Halls, banks and museums want a machine that meets visitors at the door, so that staff are free for longer questions. We run such machines ourselves and repair them with our own technicians. We need an indoor reception robot on wheels, with a head, two arms and a touch screen on its chest. It looks at a guest, talks, gestures, prints a queue ticket and leads the way to a known place.

It works among crowds, on dry, hard floors with ramps, door sills and open stairs. Visitors lean on it and pull its hands. Anyone nearby must be able to stop it. It carries nothing, and recharges overnight.

Technicians work on site. They should reach fuses, boards and the battery's plug while the robot stands on its wheels, and replace a damaged outer piece without scrapping its neighbours.

| Need | Target |
|---|---|
| Robots a year | 100 |
| Height | 1,500 mm, ±150 |
| Width and depth, arms down | 650 mm at most |
| Mass | 50 kg at most |
| Work on one charge | 8 h |
| Speed on the level | 0.8 m/s at least |
| Stop from full speed on the level, also without power | within 0.5 m |
| Open stair ahead at full speed | stops before the edge |
| Ramps; door sills | 1:12; 10 mm |
| Touch screen | 13 inch at least, all of it 900 to 1,350 mm above the floor |
| Tickets | 58 mm paper, taken 750 to 1,000 mm above the floor |
| Head | turns 50° each way, nods 15° each way |
| Arms | point ahead within 15° of level |
| Pull on a hand, any direction | 50 N without damage |
| Service access | fuses, boards and battery plug, robot standing |

**Design reasoning**

## What the floor and the visitors ask

I design for 45 kg, or 441 N. A 1:12 ramp asks 441/12 = 37 N, and rolling about 15 N more. The other loads are 50 N on a hand, 525 mm from the shoulder, and a lean at shoulder height, 1,158 mm up.

## Choices that shape the robot

| Question | Taken | Rejected | Why it loses |
|---|---|---|---|
| Driven axle | near the middle, a castor in front and behind | near the back of a 650 mm base | the front would swing some 500 mm out in a turn; here the farthest point is 329 mm from the axle's middle |
| Wheel mounting | sprung | rigid | at a ramp's foot the wheels would hang 119/12 × 264/383 = 6.8 mm clear |
| Body | steel column, thin shells | load-bearing moulded body | very large tools for 100 a year, and a cracked shell would mean a new structure |
| Shoulder axes | dipping 21° outward | level | the forearm's inner side, 145 mm from the middle, would strike the screen's edge at 170 |
| Elbow drive | servo in the upper arm, with a rod | servo at the elbow | the elbow's neck is 45.6 mm inside; servo and discs with a link on each side take 39 + 2 × 4 = 47 |

## Keeping two wheels on the ground

Each 140 mm hub wheel sits on a swing arm, 90 mm from its pivot. It drops 6°, or 9.4 mm, more than the ramp's foot takes. A spring presses with 46 N at 142 mm: 2 × 46 × 142/90 = 145 N. With the weight of axle and wheels the driven pair carries about 205 N. A 16 mm square bar joins both arms, so the body does not sway on its springs.

The motors contain spring-applied brakes of 2.5 N m: 2 × 2.5/0.07 = 71 N, or 1.6 m/s². From 1 m/s that is 0.32 m, plus 0.04 m of delay. Braking also takes 71 × 65/90 = 51 N off the trailing arms' wheels, so it needs a grip of 71/154 = 0.46.

Two range sensors under the hem look down at 25° and meet the floor about 450 mm ahead of the front castor. They drop the brakes through the power board's controller, without the navigation software.

## A column that carries everything

Two 25 × 25 × 2 tubes rise from a 6 mm foot on the deck. A 50 N lean bends them with 50 × 997/2,615 = 19 MPa, and moves the shoulders about 2.4 mm. Four welded rings carry the skirt and the lower chest. A 5 mm aluminium crossbeam holds both shoulder drives and the neck, so these are assembled on the bench.

## Arms that give way

Each shoulder has a friction clutch in its large gear: 1,140 N × 2 faces × 0.3 × 15.5 mm gives about 11 N m, or 21 N at the fingertip. The elbow's clutch slips at 3.1 N m, below the servo's 4.4 N m stall. Sensors behind the clutches still read the true angles.

A sideways pull of 50 N loads the shoulder bearings, 20 mm apart, with 50 × 525/20 = 1.3 kN. Their static rating is about 2.3 kN.

| Axis | Needs | Has, rated |
|---|---|---|
| Wheel, on the ramp | 52/2 × 0.07 = 1.8 N m | 3 N m |
| Shoulder, arm level | about 2.6 N m, from estimated masses | 6 N m |
| Elbow, forearm level | about 0.5 N m | 1.5 N m |
| Neck pitch, head at 20° | about 0.3 N m | 1.5 N m |
| Neck yaw | friction and inertia | 2 N m |

## Making a hundred a year

| Pieces | Material | Process |
|---|---|---|
| Chassis, bridges, brackets, rings | steel S235 | laser-cut, bent; the column welded |
| Arm links | steel S355 | laser-cut, bent |
| Swing arms, bearing housings, knuckles | aluminium 6061-T6 | milled |
| Shoulder shafts and gears, neck pinion | steel C45 | turned; gears hobbed |
| Spacers, posts | steel 11SMnPb30 | turned |
| Elbow rods | acetal | cut from sheet, milled |
| Skirt, chest, base covers, plinth | ABS | vacuum-formed |
| Face, arm shells, screen housing, ribs, lugs | PA12 | powder-printed |
| Skull | ABS | injection-moulded |
| Eyes, pupils, mouth | resin | printed |

Forming needs shapes that leave their plug. The body is narrow at knee and waist, so skirt and chest are split into front and back halves. Formed walls vary in thickness, so printed ribs are screwed to the frame first and the shells are bonded onto them there. Double-sided tape, 0.2 mm thick, holds the trims of chest, skirt and base: it backs these thin pieces all along and peels off, where glue would scrap them with a broken shell. The skull pulls straight off a two-part tool; the face, with ear recesses and openings, does not, and is printed.

## Bought units

I buy hub motors, castors, gearmotors, four servos for neck and elbows, bearings, battery, computers, 15 inch touch module, ticket printer, lidar, cameras and range sensors. The battery is 25.6 V, 20 Ah: 512 Wh, or 8.5 h at a mean of 60 W. Charging at 3 A takes 20/3 = 6.7 h, so overnight is met.

## Leads through moving joints

The loom climbs beside the column through 32 mm bushings. Arm leads pass the 12 mm bores of the shoulder shafts, and head leads the neck spindle's 15 mm bore, with slack. Two latching buttons are wired in series, and either cuts all drives and drops the brakes; the computers stay on. One sits on the upper back, the other on the skirt's front, 740 mm up, since a guest in front would otherwise have to reach round the robot. They lie some 180 and 120 mm inside the base's edge, so anyone nearby can stop it.

## Building it and opening it again

Chassis, running gear, battery and boards come first, then deck and lidar, column with computers and printer, crossbeam, body shells, arms, head and screen. The base covers go on last.

The rear cover slides off after four side screws and bares fuses, boards and the battery's plug. The pack's own 40 A fuse sits in a capped holder beside that plug; inside the pack, it could be changed only with the robot on a stand and the pack out. The front cover, held by two more, then slides forward. Both pass 4 mm under the plinth, which hangs from the column. The joint board in the chest, with the servos' fuses, and the computers in the skirt are reached by unscrewing first the chest's back half, then the skirt's.

## Check against the brief

| Target | Verdict |
|---|---|
| 100 a year | processes suit it; not costed |
| Height | met, 1,494 mm |
| Width and depth | met, about 563 and 531 mm; a larger base and its bumper must keep to 650 together |
| Mass | to be weighed; 45 kg by estimate, which leaves 5 kg for the changes below |
| 8 h | to be tested; 8.5 h calculated for a new pack, but one worn below 480/512 = 94% misses it, so a larger pack must be chosen and room found for it |
| Speed | met on a clear floor, 1 m/s; missed among people, where the bumper still to be drawn allows about 0.3 m/s; the buyer must be asked whether that is enough |
| Stop | met by calculation, 0.36 m; grip to be tested |
| Stairs | to be tested; 450 mm of sight against 0.36 m |
| 1:12 ramp | torque and wheel drop suffice, but the wheels rise too little for the crest; to be tested once that is mended |
| 10 mm sill | the wheels rise too little for it; to be tested once that is mended, and needs a grip of 0.6 from a standstill |
| Screen | met, 15 inch, 1,015 to 1,207 mm up |
| Tickets | met, slot at 879 mm |
| Head | met, 60° and 20° |
| Arms | met, 1° above level at full lift, though 23° outward |
| 50 N on a hand | missed, since such a pull on a raised hand can tip the robot; the arm's strength is to be tested, estimate 233 MPa in the upper link, against 355 |
| Service access | met, the battery's own fuse included |

The sill is doubtful. A driven wheel meets a 10 mm edge 36 mm ahead of its axle and 60 mm below it, which takes a grip of 36/60 = 0.6. A 45 mm castor needs a push of 1.5 times its load. A run-up helps both. For a castor's load of about (441 − 205)/2 = 118 N the push is 177 N, which also presses the trailing arms' wheels down with 177 × 65/90 = 128 N. So the castors ask for a grip of 177/333 = 0.53, and for 177/2 × 0.07 = 6.2 N m from each motor, whose peak is 8; the wheels' own 0.6 decides. If the tyres don't grip that well, larger drive wheels must be fitted, and below 0.53 larger castors too.

Other weak spots, of which the brief allows only the battery's:

- **Tipping.** The wheels and castors stand on a diamond. A diagonal push of about 45 N at the shoulder tilts the robot onto the edge of its base. So can a 50 N pull on a raised hand. Two castors under the front lobes must replace the front one; if 50 N still tilts it in any direction, ramps included, the base must grow toward 650 mm. The castors' places among wheels, pivots and stair sensors have to be worked out, and the load that they leave on the driven pair. The model below has none of the changes that this list asks for, and each of them holds up its release.
- **Ramp crest and sill.** The wheels rise only 4.7 mm, so a castor lifts briefly: the crest takes 6.8 mm and the sill 10. The stops on the spring posts must sit higher, with springs and wheel room worked out to match.
- **Fingers.** The raised arm passes the screen with about 5 mm at worst, and the hanging forearm the hip with 9 mm. Safety there rests on limiting motor current, still to be tested. Both gaps miss the 25 mm that ISO 13854 asks for fingers. The arms must stand some 25 − 5 = 20 mm farther out on each side; they then span 486 + 40 = 526 mm and the base 563, so there is room, but crossbeam, chest and shoulder seams have to be drawn anew for it.
- **Contact.** There is no bumper; only range sensors see obstacles, so safe contact in a crowd is missed. A bumper round the base must drop the brakes on touch, and share the 650 mm with any growth of the base. With 40 mm of travel it allows 0.3 m/s among people: 0.3²/(2 × 1.6) + 0.3 × 0.04 = 0.04 m. On both sides together that travel takes 80 of the 650 − 563 = 87 mm of spare width, so bumper and base have to be laid out as one.
- **Battery.** Its plug is easy to reach, but the pack comes out below, with the robot on a stand.
- **Glued pieces.** Waist band, collar, eyes, mouth, ears, forehead, touch panel, depth camera, docking receiver, service sockets and the base's ultrasonic sensors are glued to their shells, and the presence sensor to the skirt's front trim; they are hard to save when a shell or that trim breaks. For these, the wish to replace a damaged piece alone is missed. Screws or clips must hold them, which takes more fixings in the shells; where those sit has to be worked out.

design.py (build123d, millimetres) builds the pieces and their assembly, and ends with product, the parts list, where each made piece names the folder of its shop programs. Its other words: bodies: what moves as one, the first standing still; joins: how the copies of a body hold; joints: a tree, each at 0 in the pose drawn; stops: copies that meet at the end of a range; loops: pins that close a linkage; couples: gears, screws, belts and cables; rolls: how it runs on the floor; springs: their two ends; cables: drawn only; order: each copy with the way it comes from, and how far; show: about six seconds of the product at work; along: threaded on before the wire is fixed; yearly: how many are made in a year; spec: the ratings, loads, sizes and flows of such a product; drives: what moves each axis; tools: tool points with their payload. Part 1 of 5:

FILE: design.py
"""Reception robot with a chest screen: two hub wheels, a two-axis neck, and two arms with shoulder, elbow and wrist."""

import math
from bisect import bisect
from collections import defaultdict
from functools import cache
from itertools import accumulate

from build123d import *


# Outer forms, as rows: z, x0, x1, front y, back y, y of the centre, fullness, height of the three lobes
BODY_ROWS = [
    (5, -220, 220, -220, 220, 0, 2, 78), (50, -218, 218, -218, 218, 0, 2, 77), (100, -214, 214, -214, 214, 0, 2, 74),
    (140, -209, 209, -208, 207, 0, 2, 72), (180, -203, 203, -199, 196, 0, 2, 68), (215, -197, 197, -188, 182, 0, 2, 61),
    (280, -178, 178, -169, 150, 3, 2, 51), (360, -148, 148, -142, 114, 1, 2, 40), (440, -117, 117, -114, 87, -3, 2, 27),
    (480, -106, 106, -101, 78, -9, 2, 18), (520, -98, 98, -91, 74, -14, 2.1, 9), (560, -95, 95, -87, 72, -18, 2.1, 2),
    (600, -95, 95, -86, 72, -16, 2.2, 0), (640, -100, 100, -86, 74, -11, 2.2, 0), (700, -112, 112, -86, 80, -5, 2.3, 0),
    (760, -124, 124, -86, 89, 1, 2.3, 0), (820, -134, 134, -83, 98, 7, 2.3, 0), (860, -136, 136, -79, 101, 11, 2.3, 0),
    (885, -133, 133, -76, 99, 14, 2.3, 0), (915, -122, 122, -67, 92, 15, 2.3, 0), (945, -113, 113, -62, 86, 15, 2.3, 0),
    (1000, -117, 117, -67, 88, 15, 2.4, 0), (1060, -128, 128, -76, 92, 15, 2.5, 0), (1095, -139, 139, -78, 93, 15, 2.6, 0),
    (1118, -156, 156, -76, 93, 15, 2.5, 0), (1138, -182, 182, -73, 92, 15, 2.2, 0), (1160, -200, 200, -67, 90, 15, 2.1, 0),
    (1185, -203, 203, -56, 85, 15, 2.2, 0), (1204, -178, 178, -45, 76, 15, 2.3, 0), (1217, -138, 138, -38, 68, 15, 2.3, 0),
    (1225, -98, 98, -31, 61, 15, 2.2, 0), (1229, -62, 62, -20, 50, 15, 2, 0), (1231, -24, 24, 0, 30, 15, 2, 0)]
HEAD_ROWS = [
    (1262, -45, 45, -33, 63, 15, 2, 0), (1272, -54, 54, -45, 72, 15, 2, 0), (1285, -65, 65, -57, 85, 16, 2, 0),
    (1300, -77, 77, -67, 98, 17, 2, 0), (1320, -89, 89, -75, 111, 19, 2.05, 0), (1345, -99, 99, -81, 121, 20, 2.1, 0),
    (1380, -106, 106, -85, 127, 20, 2.1, 0), (1410, -103, 103, -85, 124, 20, 2.1, 0), (1435, -93, 93, -77, 114, 20, 2.05, 0),
    (1458, -76, 76, -60, 98, 20, 2, 0), (1475, -57, 57, -40, 79, 20, 2, 0), (1487, -35, 35, -17, 56, 20, 2, 0),
    (1492, -18, 18, 1, 39, 20, 2, 0), (1493.5, -6, 6, 14, 26, 20, 2, 0)]
NOSE_ROWS = [(1315, -4, 4, -71, -64, -68, 2, 0), (1319, -11, 11, -79, -64, -71, 2, 0), (1325, -13, 13, -85, -64, -72, 2, 0),
             (1335, -11, 11, -84, -66, -74, 2, 0), (1348, -9, 9, -83, -68, -76, 2, 0), (1362, -6, 6, -81, -70, -77, 2, 0)]
UPPER_ARM_ROWS = [
    (966, 162, 223, -15, 45, 15, 2.1, 0), (974, 158, 227, -18, 48, 15, 2.1, 0), (992, 156, 230, -20, 50, 15, 2.1, 0),
    (1030, 154, 237, -24, 54, 15, 2.2, 0), (1070, 153, 241, -27, 57, 15, 2.2, 0), (1105, 151, 243, -29, 59, 15, 2.3, 0),
    (1132, 136, 243, -30, 60, 15, 2.4, 0), (1158, 128, 239, -29, 59, 15, 2.4, 0), (1175, 129, 231, -25, 55, 15, 2.4, 0),
    (1189, 134, 217, -16, 46, 15, 2.3, 0), (1198, 143, 200, -4, 34, 15, 2.2, 0), (1202, 160, 174, 10, 20, 15, 2, 0)]
FOREARM_ROWS = [
    (775, 143, 187, -7, 37, 15, 2.1, 0), (800, 144, 194, -11, 41, 15, 2.1, 0), (850, 145, 209, -16, 47, 16, 2.1, 0),
    (890, 145, 218, -18, 52, 17, 2.2, 0), (914, 147, 222, -16, 52, 17, 2.2, 0), (935, 153, 222, -15, 50, 17, 2.2, 0),
    (948, 158, 221, -12, 47, 17, 2.2, 0), (955, 163, 217, -5, 43, 17, 2.2, 0), (958, 174, 206, 5, 32, 17, 2.2, 0)]
PALM_ROWS = [(694, 140, 157, -16, 43, 14, 3.5, 0), (705, 140, 162, -16, 44, 14, 3.2, 0), (725, 142, 168, -14, 43, 15, 2.8, 0),
             (748, 145, 174, -8, 38, 15, 2.4, 0), (770, 148, 177, -1, 31, 15, 2, 0)]

# Outlines seen from the front, as (x, z)
EYE = [(40, 1404), (26, 1395), (20, 1367), (24, 1343), (43, 1336), (64, 1341), (73, 1360), (62, 1390)]
MOUTH = [(-18, 1304), (0, 1301), (18, 1304), (0, 1294)]
BELT_TOP, BELT_BOTTOM = [(42, 917), (80, 936), (150, 940)], [(52, 848), (150, 893)]
STRIPE_TOP, STRIPE_BOTTOM = [(43, 961), (105, 1008), (114, 1020), (140, 1022)], [(46, 952), (113, 998), (140, 1000)]
VEE_TOP = [(0, 538), (20, 546), (44, 572), (68, 597), (90, 609), (110, 612)]
VEE_BOTTOM = [(0, 523), (24, 535), (49, 564), (72, 589), (92, 600), (110, 603)]
CUFF_EDGE = [(145, 1003), (193, 978), (241, 1003)]
CAP_EDGE = [(138, 872), (146, 892), (156, 911), (169, 926), (186, 938), (205, 946), (230, 953)]

# Walls and gaps
FORMED_WALL, TRIM_WALL, HEAD_WALL, ARM_WALL = 3, 2, 2.5, 2.2
GLUE, BOND, SEAM = 0.2, 0.45, 0.25  # a glue line or the trims' tape, a glue line on the free side of a formed shell, and half a seam
STRIP_T, STRIPE_SPAN, VEE_SPAN = 1.2, (944, 1030), (505, 625)
LIP_L, LIP_T, LIP_PLAY, LIP_ROOT = 6, 1.6, 0.25, 3  # the lips of cuffs and elbow caps, inside the arm shells
YOKE_LINE_X, YOKE_LINE_Z, LINE_D, LINE_DEPTH = 118, 1165, 2.5, 0.5  # the round-bottomed line over each shoulder, and where it ends

# Base
TRIM_Z, COVER_TOP, COVER_EDGE, HEM_Z = (22, 52), 180, 7, 215
SONAR_Z, SONAR_D, SONAR_PITCH, SONAR_ANGLES = 97, 20, 29, (-81, -42, 0, 42, 81)
REAR_SONAR_ANGLES, BEACON_HOLE = (165, 195), 12  # with a receiver for the dock's beacon between them
CLIFF_AT, CLIFF_HOLES, CLIFF_EYE, CLIFF_H = {"left": (180, -172), "right": (-180, -172), "rear": (0, 271)}, 24, 8, 9
# The stair sensors look out between hem and base, and meet the floor 450 ahead of the front castor, outside the wheels' tracks
STAIR_AT, STAIR_DIP, STAIR_SPLAY, STAIR_TAB, STAIR_SENSOR, STAIR_HOLES = (140, -112), 25, 12, (40, 24), (22, 16, 12), 29
LIDAR_Y, LIDAR_D, LIDAR_HOLES, LIDAR_LENS, LIDAR_LENS_AT = -100, 78, 76, 14, (14, 197)
PLINTH_GAP = 4  # the covers slide under it: a top that does not thin takes 2, forming 0.75, ring and plinth 0.8
PLINTH_NOSE_Y, PLINTH_LEAN, PLINTH_Z = -54, 3, (COVER_TOP + PLINTH_GAP, HEM_Z - 1)
PORT_BEZEL, PORT_HOLE, PORT_Z, PORT_X, PORT_ANGLE = (22, 18), 16, 202, 146, 128  # the two service sockets in the plinth
PLINTH_LUG_X, PLINTH_LUG_SCREW, PLINTH_LUG_Z, STAY_SCREWS = 120, 11, 198, [(-48, 160), (48, 160)]
CHASSIS_Z, CHASSIS_T, CHASSIS_FLAT, CHASSIS_CORNER = 28, 4, 205, 122
CHASSIS_TOP, CHASSIS_FLANK, WHEEL_WAY = CHASSIS_Z + CHASSIS_T, [(238, -100), (238, 35), (168, 119)], (51, 136)
WHEEL_D, WHEEL_W, WHEEL_X, AXLE_Y, AXLE_D, AXLE_FLATS = 140, 46, 188, -30, 15, 12
CASTOR_D, CASTOR_H, CASTOR_TRAIL, CASTOR_HOLES, CASTOR_Y = 45, 66, 16, 38, (-165, 218)
BRIDGE_T, BRIDGE_HALF, BRIDGE_HOLES = 3, 46, (128, 32)
SWING_X, SWING_W, SWING_Z, SWING_TO_AXLE, SWING_TO_SPRING, SWING_NOSE = 143, 30, 65, 90, 142, 20
SWING_DROP, SWING_BUMP = 6, 3
ROLL_BAR, ROLL_BAR_Y = 16, -11  # ties both swing arms into one axle, so that the body does not sway on the springs
SWING_Y, SWING_UNDER, SWING_OVER, CAP_HOLES, CAP_T = AXLE_Y - SWING_TO_AXLE, 11, 10.8, (16, 32), 6
PIVOT_D, BUSH_D, PIVOT_GAP, PIVOT_T, PIVOT_HOLES, PIVOT_EAR = 10, 12, 32.8, 3, (12, 22), 9.5
# 46 N, and still 29 N on the drop stop: the drive wheels carry 205 N, enough to brake on, and the castors keep the rest against rocking
SPRING = dict(wire=1.8, outer=24, active_coils=9, free_length=84, fitted_length=42)
BATTERY, BATTERY_Y, TRAY_T, PAD_T, STRAP_HOLES = (200, 180, 98), -25, 1.5, 3, (228, 28)
TRAY_HOLES, STRAP_H, BATTERY_PLUG, GAUGE_X, FUSE_X = (STRAP_HOLES[0], 80), BATTERY[2] + PAD_T - CHASSIS_T, (62, 78), 18, 86
DECK_Z, DECK_T, POST_D, POST_THREAD = 149, 6, 16, 14
DECK_TOP = DECK_Z + DECK_T
POSTS = [(x, y) for x in (-112, 112) for y in (-95, 62)]
DRIVER_AT, DRIVER_HOLES = (-55, 126), (140, 60)
POWER_AT, POWER_BOARD, POWER_HOLES, PCB_T, SPACER = (82, 130), (116, 108), (88, 96), 1.6, 8
POWER_PLUGS = {"battery": (7, -12), "switch": (41, -6), "wheels": (-13, -2), "stop": (-50, -39), "joints": (-40, -1), "charge": (52, -27),
               "dock": (52, -17), "navigation": (-30, 49), "android": (-14, 49), "screen": (14, 49), "printer": (30, 49),
               "left brake": (-52, -31), "right brake": (-52, -23), "host": (-53, 22), "gauge": (-53, 10), "right cliff": (-53, 34),
               "left cliff": (53, -3), "rear cliff": (53, 9), "beacon": (53, 21), "sonars": (53, 34), "release": (-50, -15.5),
               "left stair": (45.5, 26), "right stair": (45.5, 38)}
COVER_FORKS = {-1: (CHASSIS_FLAT, 48, 68), 1: (2 * CHASSIS_FLAT - CHASSIS_CORNER, 0, 22)}  # the chassis' edge, and the jaws from x to x
PEG_Z, PEG_D, PEG_HOLE, LUG_FOOT, LUG_INSERT = 37, 4, 4.2, (219, 46, 4), (4, 8)
REAR_FITTINGS = {"Power switch": (135, 172, 19), "Charge socket": (135, 188, 16)}  # z, angle, hole
DOCK_Z, DOCK_ANGLES, DOCK_CONTACT = 75, (174, 186), (22, 3, 16)
COVER_SEAM_Y, COVER_SCREWS_Z, COVER_SCREW_ANGLE = 20, (65, 158), 97.5
COVER_OPENING = (-67, 67, -14, 160)

# Column and body
SPINE_Y, WAIST_Z, SKIRT_LEAN, SKIRT_SCREW = 15, 900, 5.5, (255, 80)
LAP_Z, LAP_W, LAP_T = (246, 585), (7, 6), 7  # the batten behind a skirt seam: span, width on each half, depth
LAP_TURN = 110  # it lies flat and lengthwise in the printer
TUBE, TUBE_WALL, TUBE_R, TUBE_X, TUBE_Y, TUBE_TOP, FOOT_T = 25, 2, 3, 35, 25, 1125, 6
FOOT_TOP = DECK_TOP + FOOT_T
CRUSH_D, CRUSH_WALL, CRUSH_HOLE, WELD_CHAMFER = 8, 1.2, 8.1, 1.5  # sleeves that keep the bolts from denting the tubes
FOOT_HOLES = [(x, y) for x in (-52, 52) for y in (-1, 58)]
RING_T, RING_FLANGE, RING_SCREW, LOOM_HOLE = 2, 20, 17, 32
GUSSET_T, GUSSET_EDGE, GUSSET_TAB = 3, [(62, FOOT_TOP), (62, 172), (88, 196), (150, 208)], (130, 142)  # as (y, z)
LEAD_WAYS, LEAD_HOLE = {1: (56, 120), -1: (-56, 120)}, 16  # in the hem ring, for stair sensors, brake release and service sockets
# Rings: z, the way their flanges point, then (y of the flange, x of its screws) in front and behind
RINGS = {"Hem": (216, 1, (-158, 100), (176, 60)), "Knee": (645, -1, (-48, 57), (50, 28)),
         "Hip": (815, -1, (-50, 74), (68, 50)), "Chest": (990, -1, (-34, 62), (60, 38))}
TOP_RIB_Z, TOP_RIB_X = 1197, (62, 45)
BOARD_TRAY, BOARD_TRAY_Z, TRAY_BOLTS_Z, COMPUTER_HOLES = (170, 150, 3), 325, (260, 390), (138, 90)
FAN_Y, FAN_HOLES, RISER_AT, EARTH_AT = 130, 50, (0, 76), (45, 88)
WINDOW_Y, WINDOW_Z, WINDOW_D, WINDOW_HOLE = -94, 532, 30, 22
SLOT_Z, SLOT, PAPER_DOOR, MAGNETS = 879, (78, 5), (-45, 45, 851, 912), [(-30, 894), (30, 894)]
PRINTER, PRINTER_FACE, PRINTER_HOLES = (84, 68, 58), -60, [(x, y) for x in (-50, 50) for y in (-32, -4)]
PRINTER_SPACER, DRAWER = 35, (80, 52)  # the drawer with outlet and 40 mm roll pulls out through the paper door
PRINTER_Z = RINGS["Hip"][0] + RING_T + PRINTER_SPACER
SPEAKER_Z, SPEAKER_Y, SPEAKER_HOLES, GRILLE_PITCH = 735, 68, 42, 8
STOP_Z, FRONT_STOP_Z, STOP_HOLE = 1122, 740, 22.5  # IEC 60947-5-1 panel hole
RELEASE_Z, RELEASE_HOLE = 830, 19  # the button that frees the brakes while it is held, at the hips, where one pushes
NECK_D, NECK_SEAM_Z, COLLAR_Z, CHEST_TOP_Z, CHEST_OPENING = 80, 1238, 1233, 1224, (-53, 53, 1052, 1172)

# Screen
SCREEN, SCREEN_AT, SCREEN_LEAN, GLASS = (340, 216, 13), (0, -142.5, 1111), 24, (334, 209, 2)
SCREEN_BACK, SCREEN_COVER_T, SCREEN_COVER_Y, SCREEN_LUGS_Y, SCREEN_SCREW_Z = 29, 1.5, (-102, 62), (-84, 44), -19
SCREEN_BROW, SCREEN_CORNERS = 14, (4, 10)  # the bezel is so much wider above the glass; its corners' radii below and above
SCREEN_LUG, LUG_PLAY, LUG_LEAD_IN = (10, 12, 12), 0.8, 1  # a side: the print strays 0.5, the cover's bends and coat 0.25
LUG_ARM = (2.5, 26)  # thickness and free length of the arm on which a screw draws its lug out to the flange, with 0.9% of strain
VESA, BRACKET_T, BRACKET_BOLTS_Z = 75, 2, (1050, 1095)  # VESA MIS-D 75
BAR_Y, BAR_Z, BAR_HALF, BAR_EYE_Z = (-94, -68), (1203, 1236), (88, 62), 1225

# Shoulders: lengths run along the axis from the seam, outward positive
SHOULDER_X, SHOULDER_Z, SHOULDER_DIP, ARM_GAP = 167, 1158, 21, 1.5  # the dip swings the rising arm out, past the screen at every angle of the elbow
BEAM_Y, BEAM_T, BEAM_BOLTS_Z = TUBE_Y + TUBE / 2, 5, (1074, 1114)
HOUSING_L, HOUSING_DEPTH, HOUSING_HOLES, HOUSING_FACE, BEARING_W = 27, 2 * (BEAM_Y - SPINE_Y), 13, -1, 7
SHOULDER_BEARING, SHOULDER_HOUSING_W, SHOULDER_SCREWS, STOP_PIN_R = (20, 32), 60, 46, 24  # 6804
STOP_PIN, STOP_PIN_HOLE, STOP_PIN_DEPTH, VENT_D, SEAT_DEPTH = (6, 30), 6.03, 18, 4, BEARING_W + 0.05
DOWEL, DOWEL_PRESS, DOWEL_SLIP, DOWEL_DEPTH, MOTOR_DOWELS = (3, 8), 2.98, 3.1, 4, (28, -59.5)  # hold the gears' centres within 0.15
DISC_SPRING = (20.4, 1.5, 2.35, 40)  # DIN 2093 B 40: bore, thickness, fitted height, outside
MODULE, BACKLASH, SHOULDER_TEETH, NECK_TEETH = 1, 0.1, (60, 20), (48, 33)
MOTOR_DROP, MOTOR_FACE, MOTOR_D, MOTOR_L, MOTOR_PCD, MOTOR_FOOT = MODULE * sum(SHOULDER_TEETH) / 2, -52, 36, 78, 28, (-68, 22)
CLUTCH_FACE, CLUTCH_D, CLUTCH_T, LINING_T, GEAR_W, GEAR_PLAY, SHAFT_FLATS, SHAFT_END = -33, 40, 3, 2, 8, 0.03, 18, -66
FLANGE_FACE, FLANGE_T, FLANGE_PCD, FLANGE_PILOT, SHAFT_BORE, READER_AT = 8, 6, 31, 16, 12, (-65, 18)
JOINT_BOARD, JOINT_HOLES, JOINT_BOARD_Z = (100, 64), (90, 54), 1033
JOINT_PLUGS = {"trunk": (0, 0), "host": (0, 14), "yaw": (-40, 2), "pitch": (-20, 14), "lamps": (20, 14), "left motor": (-16, 26),
               "right motor": (16, 26), "left elbow sensor": (-34, -27), "right elbow sensor": (34, -27),
               "left encoder": (-32, 26), "right encoder": (32, 26), "left elbow": (-40, 14), "right elbow": (40, 14)}

# Arms (the left one; the right is its mirror image)
LINK_T, CHEEK_T, LINK_Y = 4, 3, 2  # thicknesses, and the rear face of the links' flanges
LINK_HEAD_R, LINK_NECK, LINK_BACK = 30.5, 38, 28
ELBOW_X, ELBOW_Y, ELBOW_Z, ELBOW_NECK = 188, 7, 935, (191, 50, 959)
KNUCKLE_W, KNUCKLE_R, KNUCKLE_L, KNUCKLE_BACK, KNUCKLE_HOLES, ELBOW_SEAT, PIN_D, PIN_L = 10, 9.5, 80, 6, (58, 72), 8, 6, 11.4
CRANK_R, CRANK_ANGLE, CRANK_Z, TIE_PIN = 20, 45, 1065, (16, 905)
CRANK_DY, CRANK_DZ = CRANK_R * math.cos(math.radians(CRANK_ANGLE)), CRANK_R * math.sin(math.radians(CRANK_ANGLE))
KNUCKLE_DISC, ELBOW_RANGE, ELBOW_STOP_R, ELBOW_STOP_AT, STOP_SLOT = 20, 90, 13, 260, PIN_D + 0.4
ELBOW_STOP = tuple(Vector(ELBOW_Y, ELBOW_Z) + Vector(ELBOW_STOP_R, 0).rotate(Axis.Z, ELBOW_STOP_AT))[:2]
FOREARM_PINS = [(ELBOW_Y, ELBOW_Z), (ELBOW_Y + CRANK_DY, ELBOW_Z + CRANK_DZ), TIE_PIN, ELBOW_STOP]
GUARD, GUARD_WALL, GUARD_PLAY, GUARD_END = (28, 38.5), 2, 1.2, -56  # half axes along and across the elbow's axis; its end's angle
GUARD_R = ELBOW_NECK[2] - ELBOW_Z + 1
HUB_D, HUB_T, HUB_STEM, HUB_FLATS, HUB_SCREW_Z, HUB_LINING, CRANK_PIN_HOLE = 22, 5.5, (6, 27), (4.5, 11), 2.5, 1, 5.98
HUB_RECESS, HUB_WELL = (2.5, 3.6), 6  # the pilot's hole, to the drill's corner and to its point; the screws' counterbores
ELBOW_SPRING, ROD_FORK = (6.2, 0.7, 0.78, 12.5), (5, 16)  # DIN 2093 A 12.5, as DISC_SPRING; the fork's width and depth
ELBOW_SPRINGS = 5  # in series, pressed 1.1 in all: the linings' bedding of 0.05 takes 4% off their 660 N
ROD_MAGNET, ROD_MAGNET_AT, ROD_MAGNET_HOLE = (6, KNUCKLE_W), 92, 5.9  # it travels 28 with the forearm, behind the clutch
ELBOW_SENSOR, ELBOW_SENSOR_AT, ELBOW_SENSOR_HOLES = (8, 36, 40), (177, 1028), 24
UPPER_BOSSES, FOREARM_BOSSES = [(210, 1010), (205, 1111)], [(204, 890), (166, 812)]
WRIST_X, WRIST_Z, WRIST_D, WRIST_LUG, WRIST_HOLE = 165, 781, 39, 96, 5.3
FINGERS = [(-8, 57, -2), (6.5, 65, -1), (21, 61, -2), (35, 49, -4)]  # y at the knuckle, length, spread
SERVO, SERVO_NOSE, HORN_D, HORN_T, HORN_PCD, SERVO_ROWS, SERVO_COLUMNS = (46, 26, 30), 11, 20, 4, 14, (0, 20, 31), (-11.5, -27.5)
SERVO_SPAN, HORN_PILOT = SERVO[2] + 2 * HORN_T + 1, 6

# Neck and head
NECK_BEARING, NECK_HOUSING_W, NECK_SCREWS, NECK_HOUSING_TOP, SPINDLE_BORE = (25, 37), 68, 52, 1217, 15  # 6805
NECK_PIN_R, NECK_STOP = 28, 65  # the yoke's tongues meet two pins 5 degrees beyond the range
NECK_GEAR_Z, NECK_GEAR_W, YOKE_Z, YOKE_T, YOKE_HOLES, SLEEVE_HOLES, YOKE_PILOT = 1175, 5, 1226, 3, (16, 32), 50, 19
YOKE_GAP, JOURNAL_D, JOURNAL_L = SERVO_SPAN + 2.4, HORN_D - 0.06, 6.5
PITCH_FINGER, PITCH_STOP = (26, 3.3), (25, 1278, 1301)  # the yoke's finger stops the head 2 degrees beyond its range
SLEEVE_MOUTH = 70.5  # clears head frame and pitch stop when they lie on the finger
PITCH_Z, HEAD_Y = 1264, 20
FRAME_T, SKULL_FLOOR, DRAFT = 3, 3, 1.1
HEAD_BOSSES = [(-30, 1316), (30, 1316), (-44, 1416), (44, 1416)]
BROW, CROWN_RISE, CAMERA_Z, CAMERA_FACE, CAMERA_BOARD_Y, CAMERA_HOLES = (-81, 1429), 16, 1450, -71, -36, 30
PUPIL_AT, PUPIL, EYE_FLOOR, EYE_BACK = (43, 1365), (25, 43), -57, -52
EAR_AT, EAR_D, EAR_RING, EAR_DIP, EAR_RIM, EAR_DOME = (83, 1374), 116, (88, 68), 5, 5, 23
LAMP_D, LAMP_HOLES, LAMP_POST, EAR_POST, LAMP_PLUGS = 40, 30, 5, 16, (-4.5, 4.5)

CLEARANCE = {3: 3.4, 4: 4.5, 5: 5.5, 6: 6.6}
CLINCH_HOLE, REAM_ROOM = 5.4, 0.6  # for an M4 self-clinching nut; under the reamer in a blind hole
PILOT = {2.2: 1.7, 2.9: 2.3, 4.2: 3.3}
X, Y, Z = Vector(1, 0, 0), Vector(0, 1, 0), Vector(0, 0, 1)
SIDES = {1: "Left", -1: "Right"}


# ---------------------------------------------------------------- sculpted skins
CUBIC_LOFTS = (10, 14, 16, 20, 22, 26, 32, 34, 40)  # counts of sections through which a loft runs without ripples


def smooth(keys, rows):
    """A curve through the rows that never overshoots them, as a function of the key."""
    rates = [[(v - u) / (k1 - k0) for u, v in zip(a, b)] for a, b, k0, k1 in zip(rows, rows[1:], keys, keys[1:])]
    inner = ([2 * p * q / (p + q) if p * q > 0 else 0 for p, q in zip(a, b)] for a, b in zip(rates, rates[1:]))
    slopes = [rates[0], *inner, rates[-1]]

    def at(key):
        k = min(max(bisect(keys, key) - 1, 0), len(keys) - 2)
        h = keys[k + 1] - keys[k]
        t = (key - keys[k]) / h
        return [(1 + 2 * t) * (1 - t) ** 2 * a + t * (1 - t) ** 2 * h * p + t * t * (3 - 2 * t) * b + t * t * (t - 1) * h * q
                for a, b, p, q in zip(rows[k], rows[k + 1], slopes[k], slopes[k + 1])]
    return at


class Skin:
    """A smooth upright body through rows (z, x0, x1, front y, back y, y of the widest line, fullness, lobe height)."""

    def __init__(self, rows, sections, around, low=None, high=None, seam=180):
        steps = (math.hypot(b[0] - a[0], max(abs(v - u) for u, v in zip(a[1:5], b[1:5]))) for a, b in zip(rows, rows[1:]))
        self.keys = [0, *accumulate(steps)]
        self.row, self.around, self.seam = smooth(self.keys, rows), around, seam
        s0, s1 = 0 if low is None else self.station(low), self.keys[-1] if high is None else self.station(high)
        self.stations = [s0 + (s1 - s0) * k / (sections - 1) for k in range(sections)]

    def outer(self, s, angle):
        """The point at s along the rows; the angle runs from the front toward +X."""
        z, x0, x1, front, back, mid, full, lobe = self.row(s)
        u, v = math.sin(math.radians(angle)), -math.cos(math.radians(angle))
        r = (abs(2 * u / (x1 - x0)) ** full + abs(v / ((front if v < 0 else back) - mid)) ** full) ** (-1 / full)
        r += lobe * (0.54 - 0.5 * math.cos(math.radians(3 * angle)) - 0.04 * math.cos(math.radians(6 * angle)))
        return Vector((x0 + x1) / 2 + r * u, mid + r * v, z)

    def normal(self, s, angle):
        return (self.outer(s, angle + 2) - self.outer(s, angle - 2)).cross(self.outer(s + 1, angle) - self.outer(s - 1, angle)).normalized()

    @cache
    def station(self, z):
        low, high = 0, self.keys[-1]
        for _ in range(40):
            low, high = (s, high) if self.row(s := (low + high) / 2)[0] < z else (low, s)
        return low

    def level(self, z, angle, inset=0):
        """The point at height z that lies inset under the skin."""
        n = self.normal(s := self.station(z), angle)
        p = self.outer(s, angle) - Vector(n.X, n.Y) * (inset / (n.X ** 2 + n.Y ** 2))
        return Vector(p.X, p.Y, z)

    def seat(self, z, angle):
        """The plane that touches the skin there: its z points out, its y up."""
        n = self.normal(s := self.station(z), angle)
        return Plane(self.outer(s, angle), x_dir=Vector(0, 0, 1).cross(n), z_dir=n)

    def ring(self, point):
        """The closed curve through point(angle) all round."""
        points = [point(self.seam + 360 * (k + 0.5) / self.around) for k in range(self.around)]
        return Wire([Edge.make_spline(points, periodic=True, parameters=list(range(self.around + 1)))])

    def outline(self, z, inset=0):
        return self.ring(lambda a: self.level(z, a, inset))

    @cache
    def solid(self, inset=0, low=None, high=None):
        """The body less inset all round: whole, or enough of it to span two heights."""
        stations, rings = self.stations, []
        if low is not None:
            middle, needed = self.station((low + high) / 2), sum(self.station(low) < s < self.station(high) for s in stations) + 6
            stations = sorted(sorted(stations, key=lambda s: abs(s - middle))[:next(n for n in CUBIC_LOFTS if n >= needed)])
        for s in stations:
            if stations[0] < s < stations[-1]:
                rings.append(self.ring(lambda a: self.outer(s, a) - self.normal(s, a) * inset))
            elif (up := self.normal(s, 90).Z) > 0.9:
                rings.append(self.ring(lambda a: self.outer(s, a) - Vector(0, 0, inset / up)))
            else:
                rings.append(self.outline(self.row(s)[0], inset))
        return Solid.make_loft(rings)

    @cache
    def shell(self, outside, inside, low=None, high=None, lid=False):
        """The wall between two insets, open below, and above unless it has a lid."""
        return hollow([self.solid(outside, low, high)], [self.solid(inside, low, high)], lid)


def hollow(outer, inner, lid=False):
    """The wall between two stacks of lofts that start at one height."""
    sides = [f for body in (*outer, *inner) for f in body.faces() if f.geom_type != GeomType.PLANE]
    end = lambda body, k: body.faces().filter_by(lambda f: f.geom_type == GeomType.PLANE).sort_by(Axis.Z)[k]
    rim = lambda k: Face(end(outer[k], k).outer_wire(), [end(inner[k], k).outer_wire()])
    return Solid(Shell([*sides, rim(0), *([end(outer[-1], -1), end(inner[-1], -1)] if lid else [rim(-1)])]))


GOWN, CHEST = Skin(BODY_ROWS, 32, 48, HEM_Z, WAIST_Z - SEAM), Skin(BODY_ROWS, 34, 48, WAIST_Z - 14)
GOWN_BACK, CHEST_BACK = Skin(BODY_ROWS, 32, 48, HEM_Z, WAIST_Z - SEAM, seam=0), Skin(BODY_ROWS, 34, 48, WAIST_Z - 14, seam=0)
GOWNS, CHESTS = {-1: GOWN, 1: GOWN_BACK}, {-1: CHEST, 1: CHEST_BACK}
FOOT, WAIST = Skin(BODY_ROWS, 4, 48, *TRIM_Z, seam=0), {way: Skin(BODY_ROWS, 10, 48, 838, 950, 90 - 90 * way) for way in (-1, 1)}
HEAD, NOSE, PALM = Skin(HEAD_ROWS, 20, 16), Skin(NOSE_ROWS, 10, 12), Skin(PALM_ROWS, 5, 32)
UPPER_ARM, FOREARM = Skin(UPPER_ARM_ROWS, 22, 16), Skin(FOREARM_ROWS, 32, 12)


# ---------------------------------------------------------------- features
def block(x0, x1, y0, y1, z0, z1):
    return Solid.make_box(abs(x1 - x0), abs(y1 - y0), abs(z1 - z0), Plane((min(x0, x1), min(y0, y1), min(z0, z1))))


def rod(start, way, d, length):
    return Solid.make_cylinder(d / 2, length, Plane(Vector(start), z_dir=way))


def through(seat, d, reach=8):
    """A hole square to a seat on a skin."""
    return rod(seat.origin - seat.z_dir * reach, seat.z_dir, d, 2 * reach)


def cut(*tools):
    add(list(tools), mode=Mode.SUBTRACT)


def keep(tool):
    add(tool, mode=Mode.INTERSECT)


def hand_of(side):
    """Turns the left piece that is being built into the right one."""
    if side < 0:
        mirror(about=Plane.YZ, mode=Mode.REPLACE)


def grid(width, height, centre=(0, 0)):
    return [(centre[0] + i * width / 2, centre[1] + j * height / 2) for i in (-1, 1) for j in (-1, 1)]


def circle_of(pcd, start=45, count=4):
    return [(pcd / 2 * math.cos(a), pcd / 2 * math.sin(a)) for a in (math.radians(start + 360 * k / count) for k in range(count))]


def holes(points, d):
    """Round holes in the sketch that is being drawn."""
    with Locations(*points):
        Circle(d / 2, mode=Mode.SUBTRACT)


def outline(points, corner=0, sharp=()):
    """A polygon with rounded corners, but for those at the sharp points."""
    if sum(a[0] * b[1] - a[1] * b[0] for a, b in zip(points, [*points[1:], points[0]])) < 0:
        points = points[::-1]
    with BuildSketch() as sketch:
        Polygon(*points, align=None)
        if corner:
            fillet([v for v in sketch.vertices() if all(math.dist((v.X, v.Y), p) > 0.01 for p in sharp)], corner)
    return sketch.sketch


def window(x0, x1, y0, y1, corner):
    return outline([(x0, y0), (x1, y0), (x1, y1), (x0, y1)], corner)


def both_sides(half):
    return [(-x, z) for x, z in half[::-1] if x] + half


def along_y(sketch, y0=-400, y1=400):
    """The prism of an (x, z) outline."""
    with BuildPart() as prism:
        extrude(Plane.XZ.offset(-y0) * sketch, amount=y1 - y0, dir=Y)
    return prism.part


def turned(*profile):
    """Revolves a profile of (radius, z) about Z."""
    revolve(Plane.XZ * outline(list(profile)), Axis.Z)


def bend(plane, a, b, angle, t):
    """Adds a bend of inner radius t to the left of the edge a-b of the sheet on plane, and gives the plane of the next flat."""
    a, b = plane.from_local_coords(a), plane.from_local_coords(b)
    edge = Plane((a + b) / 2, x_dir=b - a, z_dir=plane.z_dir)
    axis = Axis(edge.from_local_coords((0, 0, 2 * t if angle > 0 else -t)), edge.x_dir * math.copysign(1, angle))
    revolve(Face(Wire.make_polygon([a, b, b + plane.z_dir * t, a + plane.z_dir * t])), axis, abs(angle))
    swing = Axis((0, 0, 0), axis.direction)
    return Plane(axis.position + (edge.origin - axis.position).rotate(swing, abs(angle)), x_dir=edge.x_dir,
                 z_dir=edge.z_dir.rotate(swing, abs(angle)))


def flange(plane, a, b, angle, t, length, corner=3):
    """Adds a bend and a plain flat beyond it."""
    flat, half = bend(plane, a, b, angle, t), math.dist(a, b) / 2
    root = [(-half, 0), (half, 0)]
    extrude(flat * outline([*root, (half, length), (-half, length)], corner, root), amount=t, dir=flat.z_dir)
    return flat


def gear_outline(teeth, phase=0):
    """Involute teeth of 20 degrees; one points along the phase angle."""
    pitch, pressure = MODULE * teeth / 2, math.radians(20)
    base, root, tip = pitch * math.cos(pressure), pitch - 1.25 * MODULE, pitch + MODULE
    involute = lambda a: math.tan(a) - a
    half = lambda r: (math.pi * MODULE / 2 - BACKLASH) / (2 * pitch) + involute(pressure) - involute(math.acos(min(base / r, 1)))
    spot = lambda r, k, side: Vector(r, 0).rotate(Axis.Z, phase + 360 * k / teeth + side * math.degrees(half(r)))
    edges = []
    for k in range(teeth):
        for side in (-1, 1):
            edges.append(Edge.make_three_point_arc(*(spot(r, k, side) for r in (max(base, root), pitch, tip))))
            if base > root:
                edges.append(Edge.make_line(spot(root, k, side), spot(base, k, side)))
        edges += [Edge.make_line(spot(tip, k, -1), spot(tip, k, 1)), Edge.make_line(spot(root, k, 1), spot(root, k + 1, -1))]
    return Face(Wire(edges))


def shoulder_plane(side):
    """The seam of a shoulder: z runs out along its axis, y forward, and x up on the left and down on the right."""
    dip = math.radians(SHOULDER_DIP)
    return Plane((side * SHOULDER_X, SPINE_Y, SHOULDER_Z), x_dir=(math.sin(dip), 0, side * math.cos(dip)),
                 z_dir=(side * math.cos(dip), 0, -math.sin(dip)))


def on_beam(up, out):
    """The (x, z) on the crossbeam of a place beside the left shoulder's axis."""
    point = shoulder_plane(1).from_local_coords((up, 0, out))
    return point.X, point.Z


def peg_seats(angle, spread):
    """Two parallel holes behind the base trim, which place a bonded lug by its pegs"""
    out = GOWN.seat(PEG_Z, angle).z_dir
    return [Plane(GOWN.level(PEG_Z, angle + way * spread), z_dir=(out.X, out.Y, 0)) for way in (-1, 1)]


def plinth_wall(x):
    """The foot of the plinth's nose (x = 0) or of one of its flat walls: y points inward, z up."""
    return Plane((x, LIDAR_Y + abs(x) if x else PLINTH_NOSE_Y, COVER_TOP), x_dir=(abs(x), x, 0) if x else X)


def plinth_back(z, angle, inset=0):
    """A point of the plinth's back, which runs from the base cover's edge up to the hem."""
    share = (z - COVER_TOP) / (HEM_Z - COVER_TOP)
    return GOWN.level(COVER_TOP, angle, inset + 3) * (1 - share) + GOWN.level(HEM_Z, angle, inset) * share


def port_seats():
    flat = Plane(plinth_wall(PORT_X).location * Rot(90 - PLINTH_LEAN, 0, 0) * Pos(0, PORT_Z - COVER_TOP))
    middle = plinth_back(PORT_Z, PORT_ANGLE)
    up, across = plinth_back(HEM_Z, PORT_ANGLE) - middle, plinth_back(PORT_Z, PORT_ANGLE + 2) - plinth_back(PORT_Z, PORT_ANGLE - 2)
    return [flat.offset(GLUE), Plane(middle, x_dir=up, z_dir=across.cross(up)).offset(GLUE)]


def stair_root(side):
    """Under the hem ring, where the tab of a stair sensor begins to bend up: y runs the way that the sensor looks."""
    return Plane((side * STAIR_AT[0], STAIR_AT[1], 0), x_dir=(-X).rotate(Axis.Z, side * STAIR_SPLAY))


def stair_seat(side):
    """The middle of that tab's lower face, in the ring's coordinates: z is the beam, and y runs down the tab."""
    r = 2 * RING_T
    return Plane(stair_root(side).location * Pos(0, 0, r) * Rot(90 - STAIR_DIP, 0, 0) * Pos(0, STAIR_TAB[1] / 2, -r) * Rot(180, 0, 0))


def yoke_line(side):
    """The centre line of the groove that fades in behind the screen, and runs up over a shoulder and just past the seam."""
    def across(s):
        low, high = 0, 90
        for _ in range(30):
            low, high = (angle, high) if CHEST.outer(s, angle := (low + high) / 2).X < YOKE_LINE_X else (low, angle)
        return low

    def along(angle):
        low, high = start, CHEST.keys[-1]
        for _ in range(30):
            low, high = (s, high) if CHEST.outer(s := (low + high) / 2, angle).X > YOKE_LINE_X else (low, s)
        return low
    start = CHEST.station(YOKE_LINE_Z)
    spots = [(s := start + (along(70) - start) * k / 6, across(s)) for k in range(6)] + [(along(angle), angle) for angle in range(70, 95, 4)]
    return [CHEST.outer(s, side * angle) + CHEST.normal(s, side * angle) * (LINE_D / 2 + (-LINE_DEPTH if s > start else 0.2)) for s, angle in spots]


SKIRT_SEAM = Plane((0, SPINE_Y, WAIST_Z), x_dir=X, z_dir=Y.rotate(Axis.X, -SKIRT_LEAN))
COVER_SEAM = Plane((0, COVER_SEAM_Y, 0), x_dir=X, z_dir=Y)
LAP_SEATS = {side: Plane(SKIRT_SEAM.location * Rot(0, 0, -side * LAP_TURN)) for side in SIDES}
CHEST_SEAM = Plane((0, SPINE_Y, WAIST_Z), x_dir=X, z_dir=Y)
CROWN_SEAM = Plane((0, *BROW), x_dir=X, z_dir=Z.rotate(Axis.X, CROWN_RISE))
NAPE = Plane((0, SPINE_Y, HEAD_ROWS[0][0]), x_dir=X, z_dir=Z.rotate(Axis.X, 2))
SCREEN_FACE = Plane(SCREEN_AT, x_dir=X, z_dir=(-Y).rotate(Axis.X, -SCREEN_LEAN))
EAR_SEATS = [Plane((side * EAR_AT[0], HEAD_Y, EAR_AT[1]), x_dir=Y * side, z_dir=(X * side).rotate(Axis.Y, side * EAR_DIP)) for side in SIDES]
# Shell ribs: z, y of the face that is screwed to the frame, x of the screws
RIBS = {(name, way): (z + RING_T / 2 + up * RING_SCREW, *ends[way > 0]) for name, (z, up, *ends) in RINGS.items() for way in (-1, 1)}
RIBS |= {("Top", -1): (TOP_RIB_Z, BEAM_Y, TOP_RIB_X[0]), ("Top", 1): (TOP_RIB_Z, BEAM_Y + BEAM_T, TOP_RIB_X[1])}
SONAR_SEATS = {way: [GOWN.seat(SONAR_Z, angle) for angle in angles] for way, angles in ((-1, SONAR_ANGLES), (1, REAR_SONAR_ANGLES))}
SONAR_HOLES = {way: [(seat.shift_origin(seat.from_local_coords((side * SONAR_PITCH / 2, 0))), SONAR_D) for seat in seats for side in SIDES]
               for way, seats in SONAR_SEATS.items()}
BEACON_SEAT, SKIRT_SCREW_SEATS = GOWN.seat(SONAR_Z, 180), {side: GOWN.seat(SKIRT_SCREW[0], side * SKIRT_SCREW[1]) for side in SIDES}
COVER_SCREW_SEATS = {side: [GOWN.seat(z, side * COVER_SCREW_ANGLE) for z in COVER_SCREWS_Z] for side in SIDES}
FORK_PEGS, LUG_PEGS = {-1: peg_seats(0, 14), 1: peg_seats(180, 3)}, {side: peg_seats(side * 88, 5) for side in SIDES}
REAR_HOLES = [(GOWN.seat(z, angle), d) for z, angle, d in REAR_FITTINGS.values()] + [(GOWN.seat(DOCK_Z, a), CLEARANCE[6]) for a in DOCK_ANGLES]
REAR_HOLES += [(BEACON_SEAT, BEACON_HOLE), *((seat, CLEARANCE[4]) for seats in COVER_SCREW_SEATS.values() for seat in seats)]
COVER_HOLES = {-1: SONAR_HOLES[-1] + [(seat, PEG_HOLE) for seat in FORK_PEGS[-1] + LUG_PEGS[1] + LUG_PEGS[-1]],
               1: SONAR_HOLES[1] + [(seat, PEG_HOLE) for seat in FORK_PEGS[1]] + REAR_HOLES}
PLINTH_LUGS = [plinth_wall(side * PLINTH_LUG_X) for side in (-1, 0, 1)]
PLINTH_SCREWS = [tuple(wall.from_local_coords((0, PLINTH_LUG_SCREW)))[:2] for wall in PLINTH_LUGS]
PORT_SEATS, RELEASE_SEAT = port_seats(), GOWN.seat(RELEASE_Z, 180)
GRILLE = [(x, SPEAKER_Z + z) for x, z in [(0, 0), *circle_of(2 * GRILLE_PITCH, 0, 6), *circle_of(4 * GRILLE_PITCH, 0, 12)]]
GRILLE_D, SCREW_WELL, ROUTED_R, LIDAR_HOLE, INSERT_DEPTH = 4, 9, 7, LIDAR_D + 4, FORMED_WALL + 0.12
CHEST_EDGE = [(NECK_D / 2 + ROUTED_R, CHEST_TOP_Z), (NECK_D / 2 + ROUTED_R, 1245), on_beam(80, 0), on_beam(-75, 0), (200, 1060),
              (200, WAIST_Z + SEAM)]


def beyond(plane, offset=0, way=1):
    """All that lies to one side of a plane."""
    return plane.location * block(-900, 900, -900, 900, offset, way * 900)


# ---------------------------------------------------------------- base and body shells
@cache
def cover_lofts(inset, low):
    """The wall and the rounded top edge of the base cover."""
    z = COVER_TOP - COVER_EDGE

    def on_edge(angle, rise):
        n = GOWN.normal(GOWN.station(z), angle)
        way = Vector(n.X, n.Y).normalized() * math.cos(math.radians(rise)) + Z * math.sin(math.radians(rise))
        return GOWN.level(z, angle, COVER_EDGE) + way * (COVER_EDGE - inset)
    edge = [GOWN.ring(lambda angle: on_edge(angle, rise)) for rise in (18, 36, 54, 72, 90)]
    return [Solid.make_loft([*(GOWN.outline(low + (z - low) * k / 9, inset) for k in range(9)), edge[0]]), Solid.make_loft(edge)]


def lidar_way():
    """The lidar's hole, open behind so that the cover slides off."""
    with BuildSketch() as slot:
        SlotCenterPoint((0, LIDAR_Y / 2), (0, LIDAR_Y), LIDAR_HOLE)
    return slot.sketch


def make_base_cover(way):
    """On the standing robot the rear half (1) slides off to reach fuses, plugs and boards, then the front half (-1) for wheels and sensors."""
    with BuildPart() as cover:
        add(hollow(cover_lofts(0, TRIM_Z[0] + 2), cover_lofts(FORMED_WALL, TRIM_Z[0] + 2), lid=True))
        keep(beyond(COVER_SEAM, way * SEAM, way))
        with BuildSketch(Plane.XY.offset(COVER_TOP)):
            add([window(*COVER_OPENING, ROUTED_R), lidar_way()])
        extrude(amount=5, both=True, mode=Mode.SUBTRACT)
        cut(*(through(seat, d) for seat, d in COVER_HOLES[way]))
    return cover.part


def make_base_trim(way):
    with BuildPart() as trim:
        add(FOOT.shell(-GLUE - TRIM_WALL, -GLUE))
        keep(beyond(COVER_SEAM, way * SEAM, way))
    return trim.part


def plinth_body(inset, low, high):
    """What stands behind the lidar's 270 degree view, between base and skirt."""
    apex, nose, reach = LIDAR_Y + inset * math.sqrt(2), PLINTH_NOSE_Y + inset, 100
    with BuildPart() as plinth:
        for z in (low, high):
            lean = (z - COVER_TOP) * math.tan(math.radians(PLINTH_LEAN))
            wall = lambda side, y: Vector(side * (y - apex - lean * math.sqrt(2)), y, z)
            end_y = reach - 38 + (inset + lean) / math.sqrt(2)
            back = Edge.make_spline([plinth_back(z, a, inset) for a in range(120, 241, 5)], parameters=list(range(25)))
            front = Wire.make_polygon([wall(-1, end_y), wall(-1, nose + lean), wall(1, nose + lean), wall(1, end_y)], close=False)
            front = front.fillet_2d(20 - inset, front.vertices().sort_by(Axis.Y)[:2])
            corners = [Edge.make_spline([wall(side, end_y), back @ k], [Vector(side, 1).normalized(), (back % k) * side])
                       for side, k in ((1, 0), (-1, 1))]
            add(Face(Wire([*front.edges(), corners[0], back, corners[1]])))
        loft(ruled=True)
    return plinth.part


def make_plinth():
    """Hangs under the hem ring, on three lugs in front and a stay behind, clear of both covers."""
    with BuildPart() as plinth:
        add(hollow(*([plinth_body(inset, *PLINTH_Z)] for inset in (0, FORMED_WALL))))
        cut(*(through(seat, PORT_HOLE) for seat in PORT_SEATS))
    return plinth.part


def make_plinth_lug():
    """Screwed under the hem ring; the plinth is bonded to its face, up against its lip"""
    top, lip, low = RINGS["Hem"][0] - COVER_TOP, PLINTH_Z[1] + GLUE - COVER_TOP, PLINTH_LUG_Z - COVER_TOP
    face = lambda z: FORMED_WALL + GLUE + z * math.tan(math.radians(PLINTH_LEAN))
    with BuildPart() as lug:
        extrude(Plane.YZ * outline([(face(low), low), (7.5, low), (7.5, top), (2.5, top), (2.5, lip), (face(lip), lip)]), amount=14, both=True)
        add(rod((0, PLINTH_LUG_SCREW, low), Z, 10, top - low))
        cut(rod((0, PLINTH_LUG_SCREW, low), Z, PILOT[4.2], top - low))
    return lug.part


def make_plinth_stay():
    """A fork screwed under the hem ring; the plinth's back is bonded to its pad"""
    (x, y), top, low = STAY_SCREWS[1], RINGS["Hem"][0], PLINTH_LUG_Z
    inside = lambda inset: plinth_body(FORMED_WALL + inset, low - 1, top + 1)
    with BuildPart() as stay:
        add(block(-20, 20, y, 270, low, top - 3) - inside(3))
        with BuildSketch(Plane.XY.offset(top - 3)):
            add(outline(both_sides([(0, y + 62), (x - 7, y - 2), (x + 7, y - 2), (12, 270)])))
        extrude(amount=-6)
        keep(inside(GLUE))
        add([rod((*p, low), Z, 10, top - low) for p in STAY_SCREWS])
        cut(*(rod((*p, low), Z, PILOT[4.2], top - low) for p in STAY_SCREWS))
    return stay.part


def pegs(seats):
    add([rod(seat.origin - seat.z_dir * 0.6, -seat.z_dir, PEG_D, FORMED_WALL + 1) for seat in seats])


def make_cover_fork(way):
    """Bonded into the front (-1) or rear (1) cover; its jaws slide onto the edge of the chassis"""
    edge, x0, x1 = COVER_FORKS[way]
    mouth = [(edge + 0.3, 0), (edge - 6, 0), (edge - 9, 2)]
    groove = [(way * y, CHASSIS_TOP + lead) for y, lead in mouth] + [(way * y, CHASSIS_Z - 0.4 - lead) for y, lead in mouth[::-1]]
    with BuildPart() as fork:
        add(block(-x1, x1, way * (edge - 8), way * 320, TRIM_Z[0] + 2, PEG_Z + PEG_D))
        keep(FOOT.solid(FORMED_WALL + GLUE) if way > 0 else cover_lofts(FORMED_WALL + GLUE, TRIM_Z[0])[0])
        extrude(Plane.YZ * outline(groove), amount=x1, both=True, mode=Mode.SUBTRACT)
        if x0:
            cut(block(-x0, x0, 0, way * (edge + 7), *TRIM_Z))  # room for the castor
        pegs(FORK_PEGS[way])
    return fork.part


def insert_bosses(seats):
    """Adds bosses for heat-set inserts under the screw holes of a formed shell."""
    d, length = LUG_INSERT
    tops = [seat.offset(-INSERT_DEPTH) for seat in seats]
    add([rod(top.origin, -top.z_dir, 2 * d + 2, length + 1) for top in tops])
    cut(*(rod(top.origin, -top.z_dir, d + 1, length + 1) for top in tops))

@cache
def make_seam_lug(side):
    """Bonded into an end of the front cover and screwed down on the chassis; the rear cover is screwed to its lip"""
    wall, (x, y, t) = lambda inset: cover_lofts(FORMED_WALL + inset, TRIM_Z[0])[0], LUG_FOOT
    with BuildPart() as lug:
        if side < 0:
            add(make_seam_lug(1))
        else:
            add([block(200, 300, COVER_SEAM_Y - 10, COVER_SEAM_Y + 17, CHASSIS_TOP, COVER_SCREWS_Z[1] + 8),
                 block(200, 300, -40, COVER_SEAM_Y, CHASSIS_TOP, PEG_Z + 7)])
            cut(wall(2.5))
            add(block(x - 5, 300, COVER_SEAM_Y - 8, y + 6, CHASSIS_TOP, CHASSIS_TOP + t))
            keep(wall(GLUE))
            pegs(LUG_PEGS[1])
            insert_bosses(COVER_SCREW_SEATS[1])
            cut(rod((x, y, CHASSIS_TOP), Z, CLEARANCE[4], t))
        hand_of(side)
    return lug.part


def screw_wells(*ribs):
    return [(side * RIBS[name, 1][2], RIBS[name, 1][0]) for name in ribs for side in SIDES]


def make_skirt(way):
    """The front (-1) or back (1) half of the skirt, from hem to waist."""
    with BuildPart() as skirt:
        add(GOWNS[way].shell(0, FORMED_WALL))
        keep(beyond(SKIRT_SEAM, way * SEAM, way))
        if way < 0:
            cut(along_y(window(*PAPER_DOOR, ROUTED_R)), rod((0, 0, WINDOW_Z), -Y, WINDOW_HOLE, 200),
                rod((0, 0, FRONT_STOP_Z), -Y, STOP_HOLE, 200))
        else:  # screw wells, speaker holes and the brake release's hole
            cut(*(rod((x, 0, z), Y, SCREW_WELL, 300) for x, z in screw_wells("Hem", "Knee", "Hip")),
                *(rod((x, 0, z), Y, GRILLE_D, 200) for x, z in GRILLE))
            cut(*(through(seat, CLEARANCE[4]) for seat in SKIRT_SCREW_SEATS.values()), through(RELEASE_SEAT, RELEASE_HOLE))
    return skirt.part


@cache
def make_seam_lap(side):
    """Bonded along a seam of the front skirt; the back half lies on it, and is screwed to it above the hem"""
    with BuildPart() as lap:
        if side < 0:
            add(make_seam_lap(1))
        else:
            add(GOWN.shell(FORMED_WALL + GLUE, FORMED_WALL + GLUE + LAP_T))
            keep(block(0, 300, -150, 150, *LAP_Z) & beyond(SKIRT_SEAM, -LAP_W[0])
                 & (beyond(SKIRT_SEAM, LAP_W[1], -1) + through(SKIRT_SCREW_SEATS[1], 16)))
            insert_bosses([SKIRT_SCREW_SEATS[1]])
            add(lap.part.transform_shape(LAP_SEATS[1].forward_transform), mode=Mode.REPLACE)
        hand_of(side)
    return lap.part


def make_chest(way):
    with BuildPart() as chest:
        add(CHESTS[way].shell(0, FORMED_WALL, lid=True))
        keep(along_y(outline(both_sides(CHEST_EDGE), ROUTED_R), *sorted((SPINE_Y + way * SEAM, way * 200))))
        if way < 0:
            cut(along_y(window(*PAPER_DOOR, ROUTED_R)), along_y(window(*CHEST_OPENING, ROUTED_R)))
            for line in (Edge.make_spline(yoke_line(side)) for side in SIDES):
                sweep(Face(Wire.make_circle(LINE_D / 2, Plane(line @ 0, x_dir=X.cross(line % 0), z_dir=line % 0))), line, mode=Mode.SUBTRACT)
        else:  # screw wells and the stop button's hole
            cut(*(rod((x, 0, z), Y, SCREW_WELL, 200) for x, z in screw_wells("Chest", "Top")), rod((0, 0, STOP_Z), Y, STOP_HOLE, 200))
    return chest.part


def make_rib(name, way):
    """A band, a web and two bosses: screwed to the frame first, which places it, and then bonded to its shell"""
    z, face, x = RIBS[name, way]
    skin, half = (GOWNS if z < WAIST_Z else CHESTS)[way], x + 12
    web_edge = face if name != "Top" else SPINE_Y + way * 48
    with BuildPart() as room:
        add(block(-half - 1, half + 1, face - way, way * 300, z - 9, z + 9))
        keep(skin.solid(FORMED_WALL + 2.5, z - 14, z + 14))
        cut(block(-half - 2, half + 2, web_edge, way * 300, z - 1.5, z + 1.5), *(rod((side * x, face, z), Y * way, 13, 300) for side in SIDES))
    with BuildPart() as rib:
        add(block(-half, half, face, way * 300, z - 8, z + 8))
        keep(skin.solid(FORMED_WALL + GLUE, z - 14, z + 14))
        cut(room.part)
        if way < 0:
            cut(*(rod((side * x, face, z), -Y, PILOT[4.2], 12) for side in SIDES))
        else:
            cut(*(rod((side * x, face + start, z), Y, d, 100) for side in SIDES for start, d in ((0, CLEARANCE[4]), (4, SCREW_WELL))))
    return rib.part


def make_speaker_seat():
    """Bonded behind the speaker holes"""
    with BuildPart() as seat:
        add(along_y(window(-27, 27, SPEAKER_Z - 27, SPEAKER_Z + 27, 5), SPEAKER_Y, 120))
        keep(GOWN_BACK.solid(FORMED_WALL + GLUE, SPEAKER_Z - 35, SPEAKER_Z + 35))
        cut(rod((0, SPEAKER_Y, SPEAKER_Z), Y, 46, 50),
            *(rod((x, SPEAKER_Y, z), Y, PILOT[2.9], 9) for x, z in grid(SPEAKER_HOLES, SPEAKER_HOLES, (0, SPEAKER_Z))))
    return seat.part


def make_belt(way):
    """The waist panel with the ticket slot (-1), which magnets hold over the printer, or the band behind (1)."""
    with BuildPart() as belt:
        add(WAIST[way].shell(-2 * BOND - TRIM_WALL, -2 * BOND if way < 0 else -BOND))
        keep(along_y(outline(both_sides(BELT_TOP) + both_sides(BELT_BOTTOM)[::-1]), *sorted((SPINE_Y + way * SEAM, way * 200))))
        if way < 0:
            add([rod((x, PRINTER_FACE, z), -Y, 12, 30) & WAIST[way].solid(-TRIM_WALL) for x, z in MAGNETS])
            cut(*(rod((x, PRINTER_FACE, z), -Y, 8.1, 3) for x, z in MAGNETS))
            with BuildSketch(Plane.XZ):
                with Locations((0, SLOT_Z)):
                    SlotOverall(*SLOT)
            extrude(amount=120, mode=Mode.SUBTRACT)
    return belt.part


def on_shell(way):
    """A strip hugs its shell's flanks; pressing it onto its tape closes the rest on the crown."""
    return Pos(0, way * 0.15)


def make_chest_trim(way):
    """A taped strip: a V in front (-1), and level behind (1)"""
    band = outline(both_sides(STRIPE_TOP) + both_sides(STRIPE_BOTTOM)[::-1]) if way < 0 else window(-140, 140, STRIPE_BOTTOM[-2][1],
                                                                                                    STRIPE_TOP[-2][1], 0)
    with BuildPart() as trim:
        add(on_shell(way) * CHESTS[way].shell(-GLUE - STRIP_T, -GLUE, *STRIPE_SPAN))
        keep(along_y(band, *sorted((SPINE_Y + way * SEAM, way * 200))))
    return trim.part


def make_skirt_trim(way):
    """A taped strip: a V with the sensor's seat in front (-1), and level behind (1)"""
    with BuildSketch() as vee:
        with BuildLine():
            top, bottom = Spline(both_sides(VEE_TOP)), Spline(both_sides(VEE_BOTTOM))
            Line(top @ 0, bottom @ 0)
            Line(top @ 1, bottom @ 1)
        make_face()
        with Locations((0, WINDOW_Z)):
            Circle(WINDOW_D / 2)
    with BuildPart() as trim:
        add(on_shell(way) * GOWNS[way].shell(-GLUE - STRIP_T, -GLUE, *VEE_SPAN))
        keep(beyond(SKIRT_SEAM, way * SEAM, way))
        keep(along_y(vee.sketch if way < 0 else window(-120, 120, VEE_BOTTOM[-2][1] + 1, VEE_TOP[-2][1] + 1, 0)))
        if way < 0:
            add(rod((0, WINDOW_Y, WINDOW_Z), Y, WINDOW_D - 1, 12) - GOWN.solid(-1, *VEE_SPAN))
            cut(rod((0, 0, WINDOW_Z), -Y, WINDOW_HOLE, 200))
    return trim.part


def make_collar():
    """Half of the neck's fixed foot; each half comes off with its chest shell."""
    r, high = NECK_D / 2, NECK_SEAM_Z - COLLAR_Z
    with BuildPart() as collar:
        turned((r - 3, 0), (r, 0), (r, high - 1), (r - 1, high), (r - 3, high))
        keep(block(-r, r, 0.1, r, 0, high))
    return collar.part


def make_collar_trim(way):
    """Covers the edge of the chest's neck opening, and carries the collar."""
    with BuildPart() as trim:
        with BuildSketch(Plane.XY.offset(COLLAR_Z)):
            with Locations((0, SPINE_Y)):
                RectangleRounded(NECK_D + 18, NECK_D + 18, 38)
                Circle(NECK_D / 2 - 3, mode=Mode.SUBTRACT)
        extrude(amount=CHEST_TOP_Z - 6 - COLLAR_Z)
        fillet(trim.faces().sort_by(Axis.Z)[-1].outer_wire().edges(), 2)
        cut(CHEST.solid(-BOND) - block(-NECK_D / 2, NECK_D / 2, -60, 90, CHEST_TOP_Z + GLUE, 1250))
        keep(beyond(CHEST_SEAM, way * SEAM, way))
    return trim.part
